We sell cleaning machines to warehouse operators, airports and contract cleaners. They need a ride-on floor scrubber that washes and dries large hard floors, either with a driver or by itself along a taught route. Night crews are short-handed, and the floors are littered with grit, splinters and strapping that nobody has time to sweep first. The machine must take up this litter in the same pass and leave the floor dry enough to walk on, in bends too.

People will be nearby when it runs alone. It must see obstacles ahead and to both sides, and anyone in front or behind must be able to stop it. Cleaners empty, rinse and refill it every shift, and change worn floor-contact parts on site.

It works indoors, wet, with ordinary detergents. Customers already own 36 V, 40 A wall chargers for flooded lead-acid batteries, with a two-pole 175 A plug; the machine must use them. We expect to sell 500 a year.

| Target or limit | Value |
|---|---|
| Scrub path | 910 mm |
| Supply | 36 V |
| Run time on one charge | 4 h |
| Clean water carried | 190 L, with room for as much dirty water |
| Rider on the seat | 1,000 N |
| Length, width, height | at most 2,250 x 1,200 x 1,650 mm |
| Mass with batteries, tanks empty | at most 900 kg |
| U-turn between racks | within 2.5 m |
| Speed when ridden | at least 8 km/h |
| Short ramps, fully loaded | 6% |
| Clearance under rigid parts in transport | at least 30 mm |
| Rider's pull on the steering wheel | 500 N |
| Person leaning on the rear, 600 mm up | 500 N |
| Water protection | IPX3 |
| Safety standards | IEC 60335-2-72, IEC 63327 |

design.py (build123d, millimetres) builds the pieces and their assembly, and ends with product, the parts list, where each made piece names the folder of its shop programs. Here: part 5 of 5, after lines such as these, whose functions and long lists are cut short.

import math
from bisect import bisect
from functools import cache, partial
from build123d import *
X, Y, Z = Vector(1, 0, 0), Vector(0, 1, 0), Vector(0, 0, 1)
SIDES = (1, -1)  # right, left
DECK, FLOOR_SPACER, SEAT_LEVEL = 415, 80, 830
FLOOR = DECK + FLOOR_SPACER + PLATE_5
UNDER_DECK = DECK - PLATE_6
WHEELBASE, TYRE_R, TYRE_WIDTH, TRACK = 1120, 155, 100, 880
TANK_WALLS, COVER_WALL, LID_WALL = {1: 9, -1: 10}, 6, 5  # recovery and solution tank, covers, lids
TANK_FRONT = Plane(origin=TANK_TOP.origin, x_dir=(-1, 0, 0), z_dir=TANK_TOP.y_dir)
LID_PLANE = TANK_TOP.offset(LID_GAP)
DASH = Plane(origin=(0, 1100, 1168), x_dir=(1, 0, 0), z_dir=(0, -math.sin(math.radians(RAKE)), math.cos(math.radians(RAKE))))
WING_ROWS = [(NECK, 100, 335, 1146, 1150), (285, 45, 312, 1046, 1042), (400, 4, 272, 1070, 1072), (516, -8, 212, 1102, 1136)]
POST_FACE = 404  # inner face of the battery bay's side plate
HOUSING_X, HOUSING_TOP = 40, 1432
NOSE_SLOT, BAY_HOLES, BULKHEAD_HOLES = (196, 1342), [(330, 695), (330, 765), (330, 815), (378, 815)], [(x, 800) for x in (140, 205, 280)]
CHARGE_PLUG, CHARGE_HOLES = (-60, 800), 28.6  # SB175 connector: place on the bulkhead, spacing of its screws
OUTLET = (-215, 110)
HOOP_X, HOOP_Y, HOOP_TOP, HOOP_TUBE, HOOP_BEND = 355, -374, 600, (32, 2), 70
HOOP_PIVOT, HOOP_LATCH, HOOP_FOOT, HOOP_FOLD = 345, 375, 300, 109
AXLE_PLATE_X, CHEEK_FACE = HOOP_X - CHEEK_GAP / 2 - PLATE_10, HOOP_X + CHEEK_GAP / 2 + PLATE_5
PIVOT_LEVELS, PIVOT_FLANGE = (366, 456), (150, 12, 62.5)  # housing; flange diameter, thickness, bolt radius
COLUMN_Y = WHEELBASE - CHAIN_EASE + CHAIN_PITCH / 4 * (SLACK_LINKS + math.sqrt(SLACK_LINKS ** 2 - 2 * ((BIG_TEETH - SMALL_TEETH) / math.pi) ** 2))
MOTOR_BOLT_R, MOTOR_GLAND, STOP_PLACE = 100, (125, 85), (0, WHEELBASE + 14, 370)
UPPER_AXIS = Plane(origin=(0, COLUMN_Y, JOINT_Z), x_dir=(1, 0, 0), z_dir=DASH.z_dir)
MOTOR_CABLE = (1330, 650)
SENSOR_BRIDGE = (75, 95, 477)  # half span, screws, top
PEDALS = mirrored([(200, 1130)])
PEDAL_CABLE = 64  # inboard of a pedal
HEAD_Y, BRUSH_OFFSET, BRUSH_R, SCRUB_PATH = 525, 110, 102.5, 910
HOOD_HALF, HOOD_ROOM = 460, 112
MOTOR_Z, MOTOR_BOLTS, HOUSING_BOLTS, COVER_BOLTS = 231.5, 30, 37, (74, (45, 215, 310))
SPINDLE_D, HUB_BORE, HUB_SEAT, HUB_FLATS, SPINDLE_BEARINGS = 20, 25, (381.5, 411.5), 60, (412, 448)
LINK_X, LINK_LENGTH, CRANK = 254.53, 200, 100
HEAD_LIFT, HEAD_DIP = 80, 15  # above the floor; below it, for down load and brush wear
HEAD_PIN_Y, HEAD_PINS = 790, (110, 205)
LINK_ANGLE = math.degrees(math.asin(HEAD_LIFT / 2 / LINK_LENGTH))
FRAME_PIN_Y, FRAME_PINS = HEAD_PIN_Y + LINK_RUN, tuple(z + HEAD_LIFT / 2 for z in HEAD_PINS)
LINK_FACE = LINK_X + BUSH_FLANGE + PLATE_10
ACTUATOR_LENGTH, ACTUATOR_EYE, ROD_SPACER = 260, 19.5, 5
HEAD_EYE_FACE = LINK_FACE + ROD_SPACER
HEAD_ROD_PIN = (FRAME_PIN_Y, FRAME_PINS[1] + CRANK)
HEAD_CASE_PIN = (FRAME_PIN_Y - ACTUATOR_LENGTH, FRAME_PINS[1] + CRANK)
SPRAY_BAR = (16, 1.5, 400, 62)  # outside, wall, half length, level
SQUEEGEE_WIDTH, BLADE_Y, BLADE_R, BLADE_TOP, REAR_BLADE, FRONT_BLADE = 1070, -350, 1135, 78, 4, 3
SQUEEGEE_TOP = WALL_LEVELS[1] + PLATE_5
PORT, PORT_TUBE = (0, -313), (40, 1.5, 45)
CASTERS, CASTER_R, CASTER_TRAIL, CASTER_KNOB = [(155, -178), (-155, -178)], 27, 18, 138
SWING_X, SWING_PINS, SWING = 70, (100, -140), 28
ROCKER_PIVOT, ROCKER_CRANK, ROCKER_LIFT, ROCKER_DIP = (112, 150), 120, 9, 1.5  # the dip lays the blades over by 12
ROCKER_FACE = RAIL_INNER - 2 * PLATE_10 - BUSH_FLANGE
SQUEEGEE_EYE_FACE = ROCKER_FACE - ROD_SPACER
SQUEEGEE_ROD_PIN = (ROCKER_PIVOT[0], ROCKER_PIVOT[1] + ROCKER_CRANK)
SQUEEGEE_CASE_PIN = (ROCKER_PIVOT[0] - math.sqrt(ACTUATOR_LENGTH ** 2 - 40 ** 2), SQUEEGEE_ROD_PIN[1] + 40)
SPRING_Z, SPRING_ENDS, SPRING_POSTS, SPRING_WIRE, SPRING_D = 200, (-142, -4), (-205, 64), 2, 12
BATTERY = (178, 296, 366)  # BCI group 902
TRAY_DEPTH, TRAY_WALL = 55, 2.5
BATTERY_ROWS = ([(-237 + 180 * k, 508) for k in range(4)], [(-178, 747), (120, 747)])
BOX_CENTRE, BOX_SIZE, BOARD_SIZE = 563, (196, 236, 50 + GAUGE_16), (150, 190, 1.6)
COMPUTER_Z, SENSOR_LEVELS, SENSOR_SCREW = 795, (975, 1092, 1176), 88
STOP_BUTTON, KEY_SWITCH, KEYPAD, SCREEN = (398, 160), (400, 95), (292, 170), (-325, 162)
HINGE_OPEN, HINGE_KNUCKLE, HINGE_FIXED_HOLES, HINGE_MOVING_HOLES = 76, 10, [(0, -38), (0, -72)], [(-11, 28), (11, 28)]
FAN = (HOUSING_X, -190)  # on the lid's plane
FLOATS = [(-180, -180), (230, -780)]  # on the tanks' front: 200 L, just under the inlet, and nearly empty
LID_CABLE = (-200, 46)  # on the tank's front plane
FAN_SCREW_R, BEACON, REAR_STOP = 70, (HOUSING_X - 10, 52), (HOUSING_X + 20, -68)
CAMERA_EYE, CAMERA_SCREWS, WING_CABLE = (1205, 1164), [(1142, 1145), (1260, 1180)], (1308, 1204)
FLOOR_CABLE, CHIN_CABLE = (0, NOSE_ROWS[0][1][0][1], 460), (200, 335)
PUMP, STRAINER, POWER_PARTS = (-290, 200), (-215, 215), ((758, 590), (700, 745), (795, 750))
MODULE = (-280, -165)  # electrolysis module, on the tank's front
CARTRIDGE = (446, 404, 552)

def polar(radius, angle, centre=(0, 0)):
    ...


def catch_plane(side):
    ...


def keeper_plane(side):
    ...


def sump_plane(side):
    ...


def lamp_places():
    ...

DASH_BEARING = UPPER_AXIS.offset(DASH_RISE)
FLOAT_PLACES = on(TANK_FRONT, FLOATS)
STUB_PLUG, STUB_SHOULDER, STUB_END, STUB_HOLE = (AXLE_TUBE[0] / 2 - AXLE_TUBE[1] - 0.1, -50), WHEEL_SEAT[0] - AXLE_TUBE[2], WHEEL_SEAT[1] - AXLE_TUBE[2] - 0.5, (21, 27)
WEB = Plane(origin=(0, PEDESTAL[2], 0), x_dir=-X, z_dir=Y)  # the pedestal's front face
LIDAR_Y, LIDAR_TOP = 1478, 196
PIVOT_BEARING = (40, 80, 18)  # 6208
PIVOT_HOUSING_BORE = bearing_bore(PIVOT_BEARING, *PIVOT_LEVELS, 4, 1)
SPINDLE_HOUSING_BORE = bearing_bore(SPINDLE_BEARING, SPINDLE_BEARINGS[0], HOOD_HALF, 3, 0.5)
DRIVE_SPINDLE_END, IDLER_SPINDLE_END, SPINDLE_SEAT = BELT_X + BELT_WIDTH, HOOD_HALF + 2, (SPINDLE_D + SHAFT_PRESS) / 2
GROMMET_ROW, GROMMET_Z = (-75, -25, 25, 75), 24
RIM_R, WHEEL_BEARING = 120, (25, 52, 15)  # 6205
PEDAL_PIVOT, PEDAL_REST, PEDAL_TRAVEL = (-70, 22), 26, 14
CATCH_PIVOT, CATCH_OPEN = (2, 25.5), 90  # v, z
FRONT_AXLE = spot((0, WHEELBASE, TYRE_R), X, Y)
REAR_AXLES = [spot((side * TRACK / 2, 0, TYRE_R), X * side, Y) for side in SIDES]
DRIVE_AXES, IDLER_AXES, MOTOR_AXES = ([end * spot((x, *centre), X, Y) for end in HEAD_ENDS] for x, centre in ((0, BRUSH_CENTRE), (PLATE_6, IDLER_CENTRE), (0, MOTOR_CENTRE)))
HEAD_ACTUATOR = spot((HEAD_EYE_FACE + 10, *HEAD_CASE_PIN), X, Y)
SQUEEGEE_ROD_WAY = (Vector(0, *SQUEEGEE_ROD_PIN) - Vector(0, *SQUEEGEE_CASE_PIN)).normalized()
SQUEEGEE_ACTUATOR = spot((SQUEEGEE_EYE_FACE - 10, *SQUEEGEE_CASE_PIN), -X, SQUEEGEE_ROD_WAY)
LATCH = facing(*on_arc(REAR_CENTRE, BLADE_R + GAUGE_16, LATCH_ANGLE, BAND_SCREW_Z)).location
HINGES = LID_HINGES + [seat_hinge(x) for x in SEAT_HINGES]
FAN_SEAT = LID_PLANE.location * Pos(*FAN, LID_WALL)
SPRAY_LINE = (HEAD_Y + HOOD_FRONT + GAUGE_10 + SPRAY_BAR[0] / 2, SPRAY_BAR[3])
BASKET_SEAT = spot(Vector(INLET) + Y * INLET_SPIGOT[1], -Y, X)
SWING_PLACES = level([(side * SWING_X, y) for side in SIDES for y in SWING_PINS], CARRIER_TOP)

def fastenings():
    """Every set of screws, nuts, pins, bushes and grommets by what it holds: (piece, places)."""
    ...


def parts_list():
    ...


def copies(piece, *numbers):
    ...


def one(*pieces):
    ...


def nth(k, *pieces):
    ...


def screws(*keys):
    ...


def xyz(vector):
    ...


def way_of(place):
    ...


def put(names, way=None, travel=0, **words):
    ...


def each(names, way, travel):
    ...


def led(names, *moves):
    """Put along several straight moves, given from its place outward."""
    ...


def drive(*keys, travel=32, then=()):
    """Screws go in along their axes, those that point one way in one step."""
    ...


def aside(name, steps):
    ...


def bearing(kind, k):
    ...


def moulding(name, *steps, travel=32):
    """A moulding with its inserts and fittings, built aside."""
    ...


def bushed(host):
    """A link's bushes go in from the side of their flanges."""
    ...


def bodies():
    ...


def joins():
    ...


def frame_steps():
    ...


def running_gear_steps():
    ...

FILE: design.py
def head_steps():
    steps, head = [], [put("Hood-1"), put("Head end-1", X, 30), put("Head end-2", -X, 30), put("Debris ramp-1", -Y, 70), put("Tray housing-1", -Y, 170),
                       put(copies("Head ear", 1, 2) + one("Spray bar"), Y, 130), led("Spray barb-1", X * 13, Y * 40), led("Spray plug-1", X * -13, Y * 40)]
    for k, side in enumerate(SIDES, 1):
        out = X * side
        for kind, n in (("drive", k), ("idler", k + 2)):
            steps.append(aside(f"{kind} {k}", [put(f"Spindle housing-{n}"), put(bearing("Spindle", 2 * n - 1), -out, 25), put(bearing("Spindle", 2 * n), out, 25), put(f"{kind.title()} spindle-{k}", -out, 90),
                                                put(f"Brush hub-{n}", -out, 40), *drive(f"{kind} hub {k}", travel=75)] + ([put(f"Idler plate-{k}", out, 20), *drive(f"idler housing {k}")] if kind == "idler" else [])))
        head += [put(f"@drive {k}", -out, 40), *drive(f"drive housing {k}"), led(nth(k, "Brush motor", "Brush motor rotor"), out * -35, Z * 120), *drive(f"brush motor {k}"),
                 put(nth(k, "Motor pulley", "Brush pulley"), out, 40), *drive(f"motor pulley {k}", travel=55), *drive(f"brush pulley {k}", travel=90),
                 put(f"Belt-{k}", in_place="wound"),  # slipped over the pulleys with the motor lowered in its slots
                 put(f"Belt cover-{k}", out, 40), *drive(f"belt cover {k}")]
    head += [put("Brush-1", -X, 960), put("Brush-2", X, 960)]
    for k, side in enumerate(SIDES, 1):
        head += [put(f"@idler {k}", X * side, 120), *drive(f"idler plate {k}")]
    head += drive("skirt spacers")
    for k, side in enumerate(SIDES, 1):
        head += [put(f"Skirt carrier-{k}", X * side, 20), *drive(f"skirt {k}"), *each(nth(k, "Side blade", "Skirt band"), X * side, 20), *drive(f"skirt blade {k}")]
    steps += [aside("head", head), aside("yoke", [put("Yoke tube-1"), put("Head crank-1", X, 20), put("Head link-3", -X, 20), bushed("Head crank-1"), bushed("Head link-3")]), put("@yoke", -Z, 360),
              put(copies("Rod spacer", 1, 3), X, 20), led(nth(1, "Actuator", "Actuator rod"), X * 25, Z * -200), *drive("head case", "head rod", travel=80), put("@head", -Z, 320)]
    for k, side in enumerate(SIDES, 1):
        steps += [aside(f"link {k}", [put(f"Head link-{k}"), bushed(f"Head link-{k}")]), put(f"@link {k}", X * side, 30)]
    return steps + [*drive("links to frame", "yoke to frame", "links to head", "yoke to head", travel=36),
                    aside("tray", [put("Debris tray-1"), put("Debris tray end-1", X, 20), put("Debris tray door-1", -X, 20)]), put("@tray", -X, 980), put("Tray knob-1", -X, 30)]


def squeegee_steps():
    steps = [aside("rocker", [put("Rocker base-1"), put("Rocker crank-1", X, 20), put("Rocker ear-1", -X, 20), put("Spring post-2", Z, 20), bushed("Rocker crank-1"), bushed("Rocker ear-1")]),
             put("@rocker", -Z, 300), *drive("rocker right", "rocker left", travel=36, then=[Y * 50, Z * -160]), led("Rod spacer-2", X * -30, Y * 60), led(nth(2, "Actuator", "Actuator rod"), X * -30, Y * 330),
             *drive("squeegee case", travel=100), *drive("squeegee rod", travel=40, then=[Y * 60]), *drive("spring", travel=150, then=[Z * -160]),
             put("Centring spring-1", -Y, 30)]  # screwed onto its bolt, and stretched later by its knob
    carrier = [put("Carrier-1"), put("Spring post-1", Z, 20), put("Spring knob-1", -Y, 90), *drive("spring lock nut", travel=75)]
    frame = [put("Squeegee top-1"), put(one("Rear wall", "Front wall"), -Z, 20), put("Suction port-1", Z, 20), *drive("clamp nuts", travel=60), *each(one("Rear blade", "Rear band"), -Y, 20), *drive("rear blade"),
             put(one("Band latch", "Band latch lever"), way_of(LATCH), 20), *drive("band latch"), *each(one("Front blade", "Front band"), Y, 20), *drive("front blade"),
             put(copies("Roller", 3, 4), Z, 20), *drive("tip rollers", travel=50), *drive("tip roller nuts", travel=90)]
    for k in (1, 2):
        steps += [aside(f"swing link {k}", [put(f"Swing link-{k}"), bushed(f"Swing link-{k}")]),
                  aside(f"clamp {k}", [put(f"Clamp lever-{k}"), put(f"Eye bolt-{k}", Y, 30), put(f"Clamp pin-{k}", X, 50)])]
        carrier += [put(nth(k, "Caster stem", "Caster fork", "Caster wheel"), -Z, 70), put(screws("caster lock nuts")[k - 1], Z, 55), put(f"Caster knob-{k}", Z, 30), put(f"@swing link {k}", Z, 20)]
        frame.append(put(f"@clamp {k}", Z, 40))
    return steps + [aside("carrier", carrier + drive("links to carrier")), put("@carrier", -Y, 400), *drive("links to rocker", travel=100, then=[Y * 80]),
                    aside("squeegee", frame), put("@squeegee", -Y, 260)]


def electrics_steps():
    return [*drive("deck grommets", "bulkhead grommets", "slot grommets", travel=14), put("Grommet-11", -X, 12), put("Charge connector-1", -Y, 20), *drive("charge connector"),
            aside("control box", [put("Control box-1"), put(copies("Grommet", 1, 2, 3, 4), -X, 12), put(copies("Grommet", 5, 6, 7, 8), X, 12)]), put("@control box", Y, 30), *drive("board spacers", "lid spacers"),
            put("Scrub controller-1", Y, 60), *drive("board"), put("Control box lid-1", Y, 20), *drive("box lid"),
            put(one("Navigation computer", "Front depth camera", "Upper lidar", "Front camera"), Y, 30), *drive("navigation"),
            put(one("Traction controller", "Contactor", "Breaker block"), -X, 30), *drive("power parts"), put(one("Pump", "Strainer"), -Z, 20), *drive("pump")]


def body_steps():
    lid, rake, steps = LID_PLANE.z_dir, DASH.z_dir, []
    pushed = lambda piece, places, first=1: [put(f"{piece}-{k}", out, 50) for k, (_, out) in enumerate(places, first)]
    for k, (side, hand, kind) in enumerate(zip(SIDES, ("right", "left"), ("Recovery", "Solution")), 1):
        own = [moulding("Rear door"), put("@Rear door", -Y, 60), *drive("door", travel=60), put("Electrolysis module-1", TANK_FRONT.z_dir, 20), *drive("module")] if side > 0 else [put("Outlet-1", -Z, 30)]
        steps += [moulding(f"{kind} tank", put(f"{kind} seal-1", lid, 20), put(f"Drain elbow-{k}", sump_plane(side).z_dir, 14), put(f"Float switch-{k}", FLOAT_PLACES[k - 1][1], 90),
                           put(f"Hose clip-{k}", -Y, 80), *drive(f"{hand} clip"), *own),
                  put(f"@{kind} tank", lid if side > 0 else Z, 300), *drive(f"{kind} tank-1")]
    steps += [moulding("Bay wall"), put("@Bay wall", Z, 60), *drive("Bay wall-1"), moulding("Fender"), put("@Fender", Z, 60), *drive("Fender-1"),
              put("Battery tray-1", Z, 480), put(copies("Battery", *range(1, 7)), Z, 440),
              *drive("floor spacers"), put("Floor-1", Z, 100), *drive("floor"), put(copies("Grommet", 9, 10), Z, 12), *[put(nth(k, "Pedal base", "Pedal"), Z, 20) for k in (1, 2)], *drive("pedals"),
              moulding("Nose", *pushed("Blue lamp", lamp_places()["blue"])), put("@Nose", Z, 900), *drive("Nose-1", "dash"),
              put(nth(3, "Flange bearing", "Flange bearing ring"), rake, 30), *drive("dash bearing"), put("Upper shaft-1", rake, 450), *drive("dash collar", travel=10), put("Steering wheel-1", rake, 50), put("Spring pin-4", X, 45)]
    flap = [put("Flap bracket-1", -Z, 20), *drive("flap bracket"), put("Wheel flap-1", X, 20), *drive("flap")]
    for k, (side, hand) in enumerate(zip(SIDES, ("Right", "Left")), 1):
        low, fittings = hand.lower(), ([nth(1, "Stop switch", "Stop button"), one("Key switch"), one("Keypad")] if side > 0 else [one("Touch screen")])
        steps += [moulding(f"{hand} wing", *pushed("Turn lamp", lamp_places()["turn"][k - 1:k], k), put(f"{hand} camera-1", X * side, 45), *drive(f"{low} camera")),
                  put(f"@{hand} wing", X * side, 30), *drive(f"{low} wing", travel=110, then=[rake * 120]),
                  aside(f"{low} console", [put(f"{hand} console panel-1"), *[put(names, rake, 50) for names in fittings], put(copies("Panel nut", *((1, 2, 3) if side > 0 else (4,))), -rake, 50)]),
                  put(f"@{low} console", rake, 50), *drive(f"{low} console"),
                  moulding(f"{hand} rear band", *(flap if side > 0 else [])), put(f"@{hand} rear band", X * side, 150), *drive(f"{low} rear band", travel=52),
                  moulding(f"{hand} side band"), put(f"@{hand} side band", X * side, 120), *drive(f"{low} side band")]
    steps += [moulding("Side panel", put(one("Cartridge head", "Cartridge"), X, 80), *drive("cartridge", travel=22)), put("@Side panel", X, 100), *drive("side panel", travel=90),
              moulding("Chin", *pushed("Headlamp", lamp_places()["head"])), put("@Chin", Y, 160), *drive("chin"),
              aside("lidar", [put("Lidar bracket-1"), put("Lower lidar-1", -Z, 20), *drive("lower lidar")]), put("@lidar", -Z, 220), *drive("lidar bracket"),
              *[step for k, (pin, nut) in enumerate(zip(screws("corner rollers"), screws("corner roller nuts")), 1)
                for step in (aside(f"corner roller {k}", [put(f"Roller bracket-{k}"), put(f"Roller-{k}", -Z, 20), put(pin, -Z, 50), put(nut, Z, 20)]), put(f"@corner roller {k}", -Z, 140))], *drive("roller brackets"),
              aside("front guard", [put("Front guard skirt-1"), put("Front guard top-1", Z, 20), put(copies("Guard hanger", 1, 2), Z, 20)]), put("@front guard", -Z, 400), *drive("front guard", travel=52),
              moulding("Beacon housing", *pushed("Rear lamp", lamp_places()["rear"]), *pushed("Sounder", lamp_places()["sounder"]), put(nth(2, "Stop switch", "Stop button"), Z, 50), led("Panel nut-5", Z * -45, Y * 12, X * -20, Z * -90),
                       put(one("Beacon", "Beacon lens"), Z, 20), *drive("beacon"))]
    hinged = lambda numbers, way: [step for k in numbers for step in (put(nth(k, "Hinge", "Hinge leaf"), way, 20), *drive(f"moving leaf {k}"))]
    steps += [moulding("Recovery lid", put("Fan filter-1", -lid, 20), put(one("Fan", "Fan rotor"), lid, 120), *drive("fan"), put("@Beacon housing", lid, 70), *drive("beacon housing", travel=140), *drive("housing plugs"),
                       put("Keeper-1", keeper_plane(1).z_dir, 20), *drive("right keeper"), *hinged((1, 2), TANK_FRONT.z_dir), travel=120),
              moulding("Solution lid", put("Keeper-2", keeper_plane(-1).z_dir, 20), *drive("left keeper"), *hinged((3,), TANK_FRONT.z_dir)),
              aside("suction", [put("Upper suction hose-1"), put("Inlet elbow-1", X, 30), put("Hose coupler-1", -Z, 30)]), put("@suction", -Y, 120), led("Debris basket-1", Y * 60, Z * 280), led("Basket nut-1", Y * 60, Z * 280),
              put("@Recovery lid", lid, 100), put("@Solution lid", lid, 100), *drive("fixed leaf 1", "fixed leaf 2", "fixed leaf 3"),
              moulding("Seat base", put(copies("Seat bearer", 1, 2), Z, 20), put("Seat-1", Z, 20), *drive("seat"), *hinged((4, 5), Y)), put("@Seat base", Z, 100), *drive("fixed leaf 4", "fixed leaf 5"),
              put("Strap reel-1", -Y, 30), put("Strap hook-1", Y, 30), *drive("strap reel", "strap hook"), put("Strap-1", in_place="tied")]  # the strap is drawn from its reel and hooked in
    return steps + [step for k, (side, hand) in enumerate(zip(SIDES, ("right", "left")), 1) for step in (put(nth(k, "Catch", "Catch lever"), catch_plane(side).z_dir, 20), *drive(f"{hand} catch"))]


def rear_steps():
    return [put("Lower suction hose-1", in_place="threaded"),  # bent into its loop and pushed onto both spigots
            *[step for k, hose in enumerate(one("Right drain hose", "Left drain hose"), 1) for step in (aside(f"drain {k}", [put(hose), put(f"Drain cap-{k}", Z, 25), put(f"Hose clamp-{k}", Y, 25)]), put(f"@drain {k}", -Y, 120))],
            aside("hoop", [put("Guard hoop-1"), put(copies("Hoop plug", 1, 2), -Z, 20)]), put("@hoop", Z, 110), *drive("hoop", travel=70), put("Latch pin-1", X, 70), put(copies("Reflector", 1, 2), -Y, 20)]


# ---------------------------------------------------------------- motion

def head_stroke(lift):
    """How far the actuator runs out to lift the head from the floor."""
    turn = math.degrees(math.asin((lift - HEAD_LIFT / 2) / LINK_LENGTH)) + LINK_ANGLE
    return round(math.dist(HEAD_CASE_PIN, polar(CRANK, 90 - turn, (FRAME_PIN_Y, FRAME_PINS[1]))) - ACTUATOR_LENGTH, 1)


def squeegee_stroke(turn):
    return round(math.dist(SQUEEGEE_CASE_PIN, polar(ROCKER_CRANK, 90 - turn, ROCKER_PIVOT)) - ACTUATOR_LENGTH, 1)


def joint(name, on, moves, at, axis, span=None, kind="hinge", **words):
    return {"name": name, "type": kind, "on": on, "moves": moves, "at": xyz(at), "axis": xyz(axis)} | ({"range": [round(end, 1) for end in span]} if span else {}) | words


def loop(first, second, at, axis):
    return {"between": [first, second], "at": xyz(at), "axis": xyz(axis)}


def joints():
    knuckle = lambda place: (place * Pos(0, HINGE_KNUCKLE)).position
    found = [joint("steering", "frame", "fork", (0, WHEELBASE, DECK), Z, (-90, 90)),
             joint("drive", "fork", "drive wheel", FRONT_AXLE.position, -X),
             joint("column", "frame", "column", (0, COLUMN_Y, DECK), Z),
             joint("cross", "column", "cross", UPPER_AXIS.origin, X),
             joint("steering wheel", "frame", "steering wheel", DASH_BEARING.origin, UPPER_AXIS.z_dir),
             joint("head yoke", "frame", "yoke", (LINK_FACE, FRAME_PIN_Y, FRAME_PINS[1]), -X),
             joint("head level", "yoke", "head", (LINK_FACE, HEAD_PIN_Y, HEAD_PINS[1]), X),
             joint("head actuator", "frame", "head actuator", HEAD_ACTUATOR.position, X),
             joint("head lift", "head actuator", "head rod", HEAD_ACTUATOR.position, Y, (head_stroke(-HEAD_DIP), head_stroke(HEAD_LIFT)), "slide"),
             joint("rocker", "frame", "rocker", (ROCKER_FACE, *ROCKER_PIVOT), -X),
             joint("squeegee actuator", "frame", "squeegee actuator", SQUEEGEE_ACTUATOR.position, X),
             joint("squeegee lift", "squeegee actuator", "squeegee rod", SQUEEGEE_ACTUATOR.position, SQUEEGEE_ROD_WAY, (squeegee_stroke(-ROCKER_DIP), squeegee_stroke(ROCKER_LIFT)), "slide"),
             joint("squeegee swing", "rocker", "right swing link", SWING_PLACES[0].position, Z, (-SWING, SWING)),
             joint("left swing link", "rocker", "left swing link", SWING_PLACES[2].position, Z),
             joint("carrier", "right swing link", "squeegee", SWING_PLACES[1].position, Z),
             joint("fan", "recovery lid", "fan rotor", FAN_SEAT.position, LID_PLANE.z_dir),
             joint("latch pin", "frame", "latch pin", (CHEEK_FACE, HOOP_Y, HOOP_LATCH), X, (0, 60), "slide", comes_out=True),
             joint("guard hoop", "frame", "guard hoop", (HOOP_X, HOOP_Y, HOOP_PIVOT), X, (0, HOOP_FOLD), after={"latch pin": 60}, holds_by="hand"),
             joint("recovery lid", "frame", "recovery lid", knuckle(HINGES[0]), -X, (0, HINGE_OPEN), after={"right catch": CATCH_OPEN}, holds_by=["Hinge-1", "Hinge leaf-1"]),
             joint("solution lid", "frame", "solution lid", knuckle(HINGES[2]), -X, (0, HINGE_OPEN), after={"left catch": CATCH_OPEN}, holds_by=["Hinge-3", "Hinge leaf-3"]),
             joint("seat", "frame", "seat", knuckle(HINGES[3]), -X, (0, HINGE_OPEN), holds_by=["Hinge-4", "Hinge leaf-4"])]
    for k, (side, hand, brush) in enumerate(zip(SIDES, ("right", "left"), ("front", "rear"))):
        (x, y), catch = CASTERS[k], catch_plane(side)
        found += [joint(f"{hand} wheel", "frame", f"{hand} wheel", REAR_AXLES[k].position, -X),
                  joint(f"{hand} link", "frame", f"{hand} link", (side * LINK_FACE, FRAME_PIN_Y, FRAME_PINS[0]), -X),
                  joint(f"{brush} brush", "head", f"{brush} brush", DRIVE_AXES[k].position, X * -side),  # the two brushes turn against each other and throw debris up between them
                  joint(f"{brush} brush rotor", "head", f"{brush} brush rotor", MOTOR_AXES[k].position, X * -side),
                  joint(f"{hand} caster swivel", "squeegee", f"{hand} caster fork", (x, y, 2 * CASTER_R), Z),
                  joint(f"{hand} caster wheel", f"{hand} caster fork", f"{hand} caster wheel", (x, y - CASTER_TRAIL, CASTER_R), -X),
                  joint(f"{hand} corner roller", "frame", f"{hand} corner roller", fastenings()["corner rollers"][1][k].position, Z),
                  joint(f"{hand} tip roller", "squeegee", f"{hand} tip roller", fastenings()["tip rollers"][1][k].position, Z),
                  joint(f"{hand} pedal", "frame", f"{hand} pedal", Vector(*PEDALS[k], FLOOR) + Vector(0, *PEDAL_PIVOT), -X, (0, PEDAL_TRAVEL), holds_by=nth(k + 1, "Pedal base", "Pedal")),  # its own spring returns it
                  joint(f"{hand} catch", "frame", f"{hand} catch", catch.from_local_coords((0, *CATCH_PIVOT)), catch.x_dir, (0, CATCH_OPEN), holds_by=nth(k + 1, "Catch", "Catch lever"))]
    return found


def seat_sizes(band, radius, *levels):
    """The band within which a turned piece's bearing seats are held."""
    return {"features": [{"at": [radius, 0, z], "size": band, "ra": 0.8} for z in levels]}


def driven(name, parts, rated, peak, speed, brake=False):
    return {"joint": name, "by": parts, "rated": rated, "peak": peak, "speed": speed, "brake": brake}


# ---------------------------------------------------------------- wiring and water lines
# Supply rails
#   36 V, 150 A: six 6 V batteries in series, main fuse, contactor, traction controller (25 mm2 leads)
#   36 V, 80 A: contactor and breakers to the scrub controller's studs and back to the traction controller's minus stud (two leads of 16 mm2)
#   36 V, 5 A: breaker, signal cable and key switch to the converters, the navigation computer and the contactor's coil
#   36 V, 2 to 7 A: one fuse on the scrub controller for each plug that feeds lamps, pump, valve, cell or steering motor
#   charging, 40 A: from the wall charger through the connector under the seat, and its own breaker, to the batteries
#   12 V, 0.5 A and 3.3 V, 0.5 A: converters on the scrub controller, for gate drivers and keypad, and for processor, pedals and angle sensor
#   12 V, 3 A: converter in the navigation computer, for lidars, cameras and touch screen
# Loads and inputs: driver, cable
#   drive motor 35 A (100 A peak), its brake 1 A and encoder: traction controller, motor cable
#   brush motors 21 A each, fan 17 A: one low-side MOSFET stage each, their own cables
#   two actuators 2 A with their potentiometers: one H-bridge each, their own cables
#   steering motor 4 A with its encoder: the driver in its case, fed and commanded over CAN through its cable
#   pump 2 A, valve, electrolysis module 3 A, lamps, beacon, sounder: low-side switches; pump, module, lamp and lid cables
#   pedals, angle sensor, floats: analogue inputs of the scrub controller; seat switch: traction controller
#   key and both stop buttons lie in series with the contactor's coil (console, lid and signal cables): either button cuts all drives and drops the brake
#   lidars, cameras, touch screen: navigation computer, which commands both controllers over CAN

def cable(d, *runs, finish="black rubber"):
    """A cable along runs (body, corners); it bends at three diameters and hangs free from one run to the next."""
    points = []
    for body, corners in runs:
        corners = [Vector(c) for c in corners]
        legs = [b - a for a, b in zip(corners, corners[1:])]
        wanted = [0, *[3.2 * d * math.tan(math.radians(a.get_angle(b)) / 2) for a, b in zip(legs, legs[1:])], 0]
        for start, leg, after, before in zip(corners, legs, wanted, wanted[1:]):
            share, way = min(1, (leg.length - 1) / (after + before + 0.01)), leg.normalized()
            points += [[body, [round(size, 1) for size in start + way * s], xyz(way)] for s in (after * share, leg.length - before * share)]
    return {"d": d, "finish": finish, "through": points}


def fixed(d, *corners, finish="black rubber"):
    return cable(d, ("frame", corners), finish=finish)


def from_box(side, row, reach, dy=0, dz=0):
    """From a terminal of the scrub controller straight out through its grommet."""
    y, z = WEB.origin.Y + GROMMET_Z + dy, BOX_CENTRE + GROMMET_ROW[row] + dz
    return [(side * (BOARD_SIZE[0] / 2 - 8), y, z), (side * reach, y, z)]


def to_underside(side, row, dz, x, y, z):
    """On from the control box, down through the slot in the deck."""
    return from_box(side, row, x, 0, dz) + [(side * x, y, z)]


def behind(place, depth, run=25):
    at, out = place
    return [at - out * (depth + run), at - out * depth]


def power_cables():
    top, (rear_row, front_row) = DECK + TRAY_WALL + BATTERY[2] + 5, BATTERY_ROWS
    posts = [(x + side * 58, y + side * 118, top) for k, (x, y) in enumerate(rear_row[::-1]) for side in (SIDES if k % 2 == 0 else SIDES[::-1])]
    posts += [(x + side * 118, y - side * 58, top) for k, (x, y) in enumerate(front_row) for side in (SIDES if k % 2 == 0 else SIDES[::-1])]
    (ty, tz), (cy, cz), (by, bz) = POWER_PARTS
    controller, contactor, breaker, red = POST_FACE - 62, POST_FACE - 76, POST_FACE - 58, "red rubber"
    charge_lead = lambda dz: [(x, y, CHARGE_PLUG[1] + dz) for x, y in ((CHARGE_PLUG[0] + 40, 332), (20, 332), (80, 292), (BULKHEAD_HOLES[0][0], 292))]
    return [fixed(10, a, b) for a, b in zip(posts[1:-1:2], posts[2::2])] + [
        fixed(10, posts[0], (300, 700, top + 8), (300, by + 24, bz + 20), (breaker, by + 24, bz + 20), finish=red),
        fixed(10, (breaker, by - 24, bz - 20), (292, by - 24, bz - 20), (292, cy + 14, cz), (contactor, cy + 14, cz), finish=red),
        fixed(10, (contactor, cy - 14, cz), (292, cy - 14, cz), (292, ty - 52, tz + 45), (controller, ty - 52, tz + 45), finish=red),
        fixed(10, posts[-1], (279, 735, top), (279, 735, tz + 45), (controller, ty - 26, tz + 45)),
        fixed(4, (controller - 4, ty - 20, tz - 51), (315, ty - 20, tz - 51), (315, cy - 30, tz), (315, cy - 30, cz - 45), (360, cy, cz - 45), (360, cy, cz - 30)),
        cable(14, ("frame", [(controller, ty + 26, tz + 45), (294, ty + 26, tz + 45), (294, 815, 500), (378, 815, 450), (378, 815, 385), (378, 1030, 385), (378, 1130, 298), (330, 1290, 298), (225, 1160, 298)]),
              ("fork", [(178, WHEELBASE + 20, 298), (MOTOR_GLAND[0], WHEELBASE, 298), (MOTOR_GLAND[0], WHEELBASE, TYRE_R + MOTOR_GLAND[1])]), finish="orange rubber"),
        fixed(10, *charge_lead(7), (BULKHEAD_HOLES[0][0], by, 807), (283, by, 807), (283, by, bz - 20), (breaker, by, bz - 20), finish=red),
        fixed(10, *charge_lead(-7), (BULKHEAD_HOLES[0][0], 640, 793), posts[-1]),
        # The scrub controller's breaker is fed from the contactor's switched stud, the key's breaker from the battery.
        fixed(8, (contactor + 5, cy - 14, cz + 5), (contactor + 5, cy - 14, 808), (breaker + 4, by - 24, 808), (breaker + 4, by - 24, bz + 25), finish=red),
        fixed(4, (breaker, by, bz + 20), (322, by, bz + 20), (322, by - 12, bz - 5), (322, by - 12, 690), (328, ty + 10, 650), (328, ty + 10, tz - 15), (controller + 2, ty + 10, tz - 40), finish=red),
        fixed(8, *from_box(1, 0, 206, -4.5, -4), (206, 1348, 384), (208, 808, 384), (325, 808, 389), (325, 808, 450), (310, 785, 500), (305, by + 24, 615), (305, by + 24, bz - 20), (breaker, by + 24, bz - 20), finish=red),
        fixed(8, *from_box(1, 0, 206, 4.5, -4), (206, 1354, 375), (208, 808, 375), (335, 808, 379), (335, 808, 440), (335, ty - 47, 510), (335, ty - 47, tz - 10), (controller + 4, ty - 26, tz + 39)),
        fixed(7, *to_underside(1, 0, 6, 210, 1322, 396), (210, 824, 396), (330, 824, 396), (330, 824, 460), (312, ty + 15, tz - 51), (controller - 4, ty + 15, tz - 51)),
        cable(4, ("frame", [(controller - 4, ty, tz - 51), (300, ty, tz - 51), (284, 842, 600), (284, 842, 812), (220, 842, 812), (180, 842, 740), (125, 842, 740)]), ("seat", [(100, 842, 790), (100, 842, 826)]))]


def machine_cables():
    lid, front = (lambda *p: LID_PLANE.from_local_coords(p)), (lambda *p: TANK_FRONT.from_local_coords(p))
    (u, v), (mu, mv), rear_lamps, sounder = LID_CABLE, MODULE, lamp_places()["rear"], lamp_places()["sounder"][0]
    stop, motor_end = Vector(*REAR_STOP, HOUSING_TOP), HOOD_HALF - 232

    def to_tank(row, dz, x, y, z, shift):
        """Under the deck to the battery bay, over the batteries and through the bulkhead."""
        return to_underside(1, row, dz, x, y, z) + [(x, 765 + shift, z), (330, 765 + shift, 390), (330, 765 + shift, 455), (296 + shift, 752, 520), (304 + shift, 752, 700), (290 + shift, 752, 808), (205 + shift, 620, 808), (205 + shift, 318, 800)]

    return [
        cable(9, ("frame", to_underside(1, 2, -4, 182, 1326, 394) + [(182, 690, 394), (200, 650, 384)]), ("head", [(motor_end, HEAD_Y + 115, MOTOR_Z + 24), (motor_end, HEAD_Y + 45, MOTOR_Z + 9)])),
        cable(9, ("frame", to_underside(-1, 0, -4, 182, 1326, 394) + [(-182, 690, 394), (-200, 650, 384)]), ("head", [(-motor_end, HEAD_Y + 115, MOTOR_Z + 24), (-motor_end, HEAD_Y + 45, MOTOR_Z + 9)])),
        cable(6, ("frame", to_underside(1, 1, 6, 212, 1340, 360) + [(228, 1100, 360), (228, 876, 380), (300, 866, 392), (320, 900, 392)]),
              ("head actuator", [(HEAD_ACTUATOR * Pos(s, 0, 45)).position for s in (190, 164)])),
        cable(6, ("frame", to_underside(1, 2, 5, 180, 1370, 364) + [(180, 1000, 364), (180, 940, 296), (95, 920, 296), (95, 860, 390), (95, 200, 390), (50, 130, 350)]),
              ("squeegee actuator", [(SQUEEGEE_ACTUATOR * Pos(s, 0, 45)).position for s in (200, 164)])),
        fixed(6, *to_underside(-1, 0, 5, 196, 1326, 394), (-196, 330, 394), (-290, 310, 374), (PUMP[0], PUMP[1] + 60, 374)),
        fixed(5, *to_underside(-1, 1, -6, 208, 1326, 394), (-208, 300, 394), (STRAINER[0], STRAINER[1] + 36, 390)),
        cable(9, ("frame", to_tank(1, -4, 194, 1364, 378, -9) + [front(u + 5, -400, 16), front(u + 5, -70, 16)]),
              ("recovery lid", [front(u + 5, v, 16), front(u + 5, v, -60), lid(130, FAN[1], 90), lid(FAN[0] + 42, FAN[1], 90)])),
        cable(7, ("frame", to_tank(3, -5, 195, 1322, 394, 1) + [front(u - 5, -400, 16), front(u - 5, -70, 16)]),
              ("recovery lid", [front(u - 5, v, 16), front(u - 5, v, -110), lid(110, -250, 45), stop - Z * 125, stop - Z * 42])),
        fixed(7, *to_tank(3, 4, 194, 1342, 362, 10), front(mu, -440, 22), front(mu, -390, 22), front(mu, -330, 50), front(mu, mv - 108, 50)),
        fixed(4, front(mu + 64, mv + 70, 40), front(FLOATS[0][0], mv + 70, 40), front(*FLOATS[0], 40), front(*FLOATS[0], 8)),
        fixed(4, front(mu + 64, mv - 90, 40), front(-160, mv - 90, 40), front(-160, -560, 14), front(200, -600, 14), front(230, -740, 12), front(230, -769, 5)),
        *[cable(3, ("recovery lid", corners)) for corners in (
            [stop + Vector(11, 0, -30), stop + Vector(42, 0, -30), (102, BEACON[1], HOUSING_TOP - 16), (*BEACON, HOUSING_TOP - 16), (*BEACON, HOUSING_TOP)],
            [stop + Vector(11, 0, -38), *behind(rear_lamps[1], 16, 24)], [stop + Vector(-11, 0, -38), *behind(sounder, 24, 14)],
            [stop + Vector(-11, 0, -30), *behind(rear_lamps[0], 16, 28)])]]


def nose_cables():
    dash, web = (lambda *p: DASH.from_local_coords(p)), WEB.origin.Y
    wing_y, wing_z = WING_CABLE
    into_wing = lambda side, dy, dz: [(side * 122, wing_y + dy, 1080), (side * 122, wing_y + dy, wing_z + dz), (side * 200, wing_y + dy, wing_z + dz)]
    under_floor = lambda side, dx, dz: [(side * 135, 1262, 460 + dz), (side * 100, 1240, 460 + dz), (dx, 1240, 460 + dz), (dx, 1168, 460 + dz)]
    from_computer = lambda side, v, reach: [(side * 92, web + 20, COMPUTER_Z + v), (side * reach, web + 20, COMPUTER_Z + v)]
    found = [fixed(8, *from_box(-1, 3, 160, 0, 4), (-160, *MOTOR_CABLE), (-24, *MOTOR_CABLE)),
             fixed(5, *from_box(-1, 1, 140, 5, 2), *under_floor(-1, 0, 5), (0, WHEELBASE + 34, SENSOR_BRIDGE[2] + 8), (0, WHEELBASE + 13, SENSOR_BRIDGE[2] + 8)),
             fixed(8, *from_box(-1, 3, 135, 0, -5), *from_computer(-1, -50, 135)[::-1]),
             fixed(4, *from_box(-1, 2, 125, 5, 3), (-125, 1460, 540), *behind(lamp_places()["blue"][0], 40, 30)),
             fixed(6, *from_box(1, 3, 140, 6, 0), *into_wing(1, -4, -4), dash(330, KEY_SWITCH[1] + 20, -62), dash(*KEY_SWITCH, -62), dash(*KEY_SWITCH, -34)),
             fixed(4, dash(KEY_SWITCH[0], KEY_SWITCH[1] + 11, -26), dash(STOP_BUTTON[0], STOP_BUTTON[1] - 11, -26)),
             fixed(4, *from_box(1, 2, 150, 6, 0), *into_wing(1, 3, -5), dash(*KEYPAD, -45), dash(*KEYPAD, -16)),
             fixed(5, *from_computer(-1, 20, 140), *into_wing(-1, -4, -4), dash(*SCREEN, -48), dash(*SCREEN, -16)),
             fixed(5, *from_computer(-1, -65, 165), (-165, 1400, 700), (-206, 1368, 430), (-206, 1368, 250), (-90, 1386, 184), (-70, LIDAR_Y, 184), (-36, LIDAR_Y, 184))]
    for side, level, half, depth, reach in ((1, SENSOR_LEVELS[0] + 30, 74, 25, 112), (-1, SENSOR_LEVELS[1] - 25, 40, 25, 112), (1, SENSOR_LEVELS[2], 72, 22, 114)):
        found.append(fixed(4, *from_computer(side, 66 - (reach - 112) * 6, reach), (side * reach, web + depth, level), (side * half, web + depth, level)))
    for k, side in enumerate(SIDES):
        x, y = PEDALS[k]
        found += [fixed(4, *from_box(side, 1, 148, -6, 2), *under_floor(side, side * 6, -3), (x - side * PEDAL_CABLE, 1168, 457), (x - side * PEDAL_CABLE, y, 470), (x - side * PEDAL_CABLE, y, FLOOR + 15), (x - side * 20, y + 8, FLOOR + 15)),
                  fixed(4, *from_box(side, 2, 200, -6, 0), (side * 200, 1373, 440), (side * 200, 1373, CHIN_CABLE[1]), (side * 200, 1438, CHIN_CABLE[1]), *behind(lamp_places()["head"][k], 40, 14)),
                  fixed(4, *from_box(side, 3, 150, -6, 0), *into_wing(side, 4, 3), *behind(lamp_places()["turn"][k], 14, 30)),
                  fixed(5, *from_computer(side, 38, 130), *into_wing(side, -3, 4), (side * 300, 1262, 1150), (side * 440, *CAMERA_EYE), (side * (WING_ROWS[-1][0] - 34), *CAMERA_EYE))]
    return found


def water_lines():
    front, (mu, mv), clear = (lambda *p: TANK_FRONT.from_local_coords(p)), MODULE, "#c8ccd0 plastic"
    through_bay = lambda s: [(330 + s, 695, 450), (300 + s, 676, 520), (300 + s, 676, 812), (280 + s, 600, 812), (280 + s, 312, 800)]
    return [fixed(10, (*OUTLET, DECK - 36), (*OUTLET, 340), (STRAINER[0], STRAINER[1] - 5, 340), finish=clear),
            fixed(10, (STRAINER[0], STRAINER[1] - 36, 392), (STRAINER[0], STRAINER[1] - 70, 380), (PUMP[0] + 44, PUMP[1] - 42, UNDER_DECK - 45), finish=clear),
            fixed(10, (PUMP[0] - 44, PUMP[1] - 42, UNDER_DECK - 45), (-372, PUMP[1] - 42, UNDER_DECK - 45), (-372, 320, 390), (-226, 400, 390), (-226, 860, 390), (-200, 905, 296), (225, 905, 296),
                  (228, 840, 350), (228, 680, 385), (323, 695, 385), *through_bay(-7), front(mu + 30, -400, 24), front(mu + 30, -340, 36), front(mu + 30, mv - 124, 36), finish=clear),
            cable(10, ("frame", [front(mu - 30, mv - 124, 36), front(mu - 30, -340, 36), front(mu - 30, -400, 24), *through_bay(7)[::-1], (337, 695, 388), (395, 720, 380), (400, 880, 345)]),
                  ("head", [(450, 815, 160), (450, 815, SPRAY_BAR[3]), (450, *SPRAY_LINE), (SPRAY_BAR[2] + 18, *SPRAY_LINE)]), finish=clear),
            fixed(8, Vector(CARTRIDGE) + Vector(0, -32, 39), Vector(CARTRIDGE) + Vector(0, -68, 39), front(-420, -420, 22), front(mu - 100, mv - 80, 36), front(mu - 64, mv - 80, 36), finish=clear)]


def cables():
    return power_cables() + machine_cables() + nose_cables() + water_lines()


if __name__ == "__main__":
    product = {
        "name": "Autonomous ride-on floor scrubber",
        "yearly": 500,
        "pieces": parts_list(),
        "bodies": bodies(),
        "joins": joins(),
        "joints": joints(),
        "stops": [{"joint": name, "at": HINGE_OPEN, "between": nth(k, "Hinge leaf", "Hinge")} for name, k in (("recovery lid", 1), ("solution lid", 3), ("seat", 4))]
                 + [{"joint": "guard hoop", "at": HOOP_FOLD, "between": one("Guard hoop", "Right guard cheek")},
                    {"joint": "squeegee swing", "at": SWING, "between": one("Swing link", "Rocker crank")}, {"joint": "squeegee swing", "at": -SWING, "between": ["Swing link-2", "Rocker ear-1"]}],
        "loops": [loop("cross", "steering wheel", UPPER_AXIS.from_local_coords((0, 19)), UPPER_AXIS.y_dir), loop("head rod", "yoke", (HEAD_EYE_FACE + 10, *HEAD_ROD_PIN), X),
                  loop("right link", "head", (LINK_FACE, HEAD_PIN_Y, HEAD_PINS[0]), X), loop("left link", "head", (-LINK_FACE, HEAD_PIN_Y, HEAD_PINS[0]), X),
                  loop("squeegee rod", "rocker", (SQUEEGEE_EYE_FACE - 10, *SQUEEGEE_ROD_PIN), X), loop("left swing link", "squeegee", SWING_PLACES[3].position, Z)],
        "couples": [{"follows": "column", "drive": "steering", "between": one("Small sprocket", "Steering sprocket"), "belt": "Chain-1"}]
                   + [{"follows": f"{brush} brush rotor", "drive": f"{brush} brush", "between": nth(k, "Motor pulley", "Brush pulley"), "belt": f"Belt-{k}"} for k, brush in enumerate(("front", "rear"), 1)],
        "rolls": {"along": [0, 1, 0], "wheels": [["drive", "Tyre-3"], ["right wheel", "Tyre-1"], ["left wheel", "Tyre-2"]], "driven_by": "drive"},
        "springs": [{"copy": "Centring spring-1", "from": ["squeegee", [0, SPRING_ENDS[0], SPRING_Z]], "to": ["rocker", [0, SPRING_ENDS[1], SPRING_Z]]}],
        "slings": [["Lower suction hose-1", "frame", "squeegee"]],  # a limp hose that follows the squeegee and is never drawn taut
        "drives": [driven("steering", one("Steering motor", "Steering motor shaft"), 80, 160, 60), driven("drive", one("Drive motor", "Drive wheel"), 75, 220, 920, True),
                   driven("head lift", nth(1, "Actuator", "Actuator rod"), 2200, 3300, 10, True), driven("squeegee lift", nth(2, "Actuator", "Actuator rod"), 2200, 3300, 10, True),  # no brakes, but screws that lock themselves
                   driven("front brush", nth(1, "Brush motor", "Brush motor rotor"), 14, 35, 3000), driven("rear brush", nth(2, "Brush motor", "Brush motor rotor"), 14, 35, 3000),
                   driven("fan", one("Fan", "Fan rotor"), 0.4, 1, 84000)],
        "tools": [{"on": "Solution tank-1", "at": [*OUTLET, DECK + TANK_WALLS[-1]], "payload_kg": 190}],
        "cables": cables(),
        "carries": [{"on": one("Seat"), "newtons": 1000}],
        "order": frame_steps() + running_gear_steps() + electrics_steps() + body_steps() + squeegee_steps() + head_steps() + rear_steps(),
        "show": [{"move": {"head lift": head_stroke(HEAD_LIFT), "squeegee lift": squeegee_stroke(ROCKER_LIFT)}, "seconds": 1},
                 {"move": {"head lift": 0, "squeegee lift": 0, "front brush": 360, "rear brush": 360, "fan": 1080}, "seconds": 1},
                 {"light": True, "seconds": 0.3},
                 {"move": {"drive": 360, "front brush": 1800, "rear brush": 1800, "fan": 5400}, "seconds": 2, "steady": True},
                 {"move": {"steering": 60, "squeegee swing": -20, "drive": 420, "front brush": 2520, "rear brush": 2520, "fan": 7560}, "seconds": 1},
                 {"move": {"steering": -45, "squeegee swing": 15, "drive": 480, "front brush": 3240, "rear brush": 3240, "fan": 9720}, "seconds": 1.2}],
        "spec": {"grams": 785000, "size": [2030, SQUEEGEE_WIDTH, 1475], "volts": 36, "run_hours": 4, "use": "vehicle, wet",
                 "flows": [{"of": "water", "bar": 0.16, "in": [*PORT, SQUEEGEE_TOP + 5], "out": xyz(BASKET_SEAT.position + Y * 10), "bore": 28}]},  # from squeegee to recovery tank; the 0.16 bar is suction
        "tolerances": {"Drive spindle": seat_sizes("js6", SPINDLE_SEAT, SPINDLE_BEARINGS[0] + 6),
                       "Idler spindle": seat_sizes("js6", SPINDLE_SEAT, SPINDLE_BEARINGS[0] + 6),
                       "Spindle housing": seat_sizes("JS7", SPINDLE_HOUSING_BORE[1][0], *[z + 6 for z in SPINDLE_BEARINGS]),
                       "Pivot housing": seat_sizes("JS7", PIVOT_HOUSING_BORE[1][0], PIVOT_LEVELS[0] + 9, PIVOT_LEVELS[1] - 9),
                       "Stub axle": seat_sizes("h6", WHEEL_BEARING[0] / 2, STUB_SHOULDER + 8),
                       "Pivot shaft": seat_sizes("h6", PIVOT_BEARING[0] / 2, PIVOT_LEVELS[0] + 9)},
    }
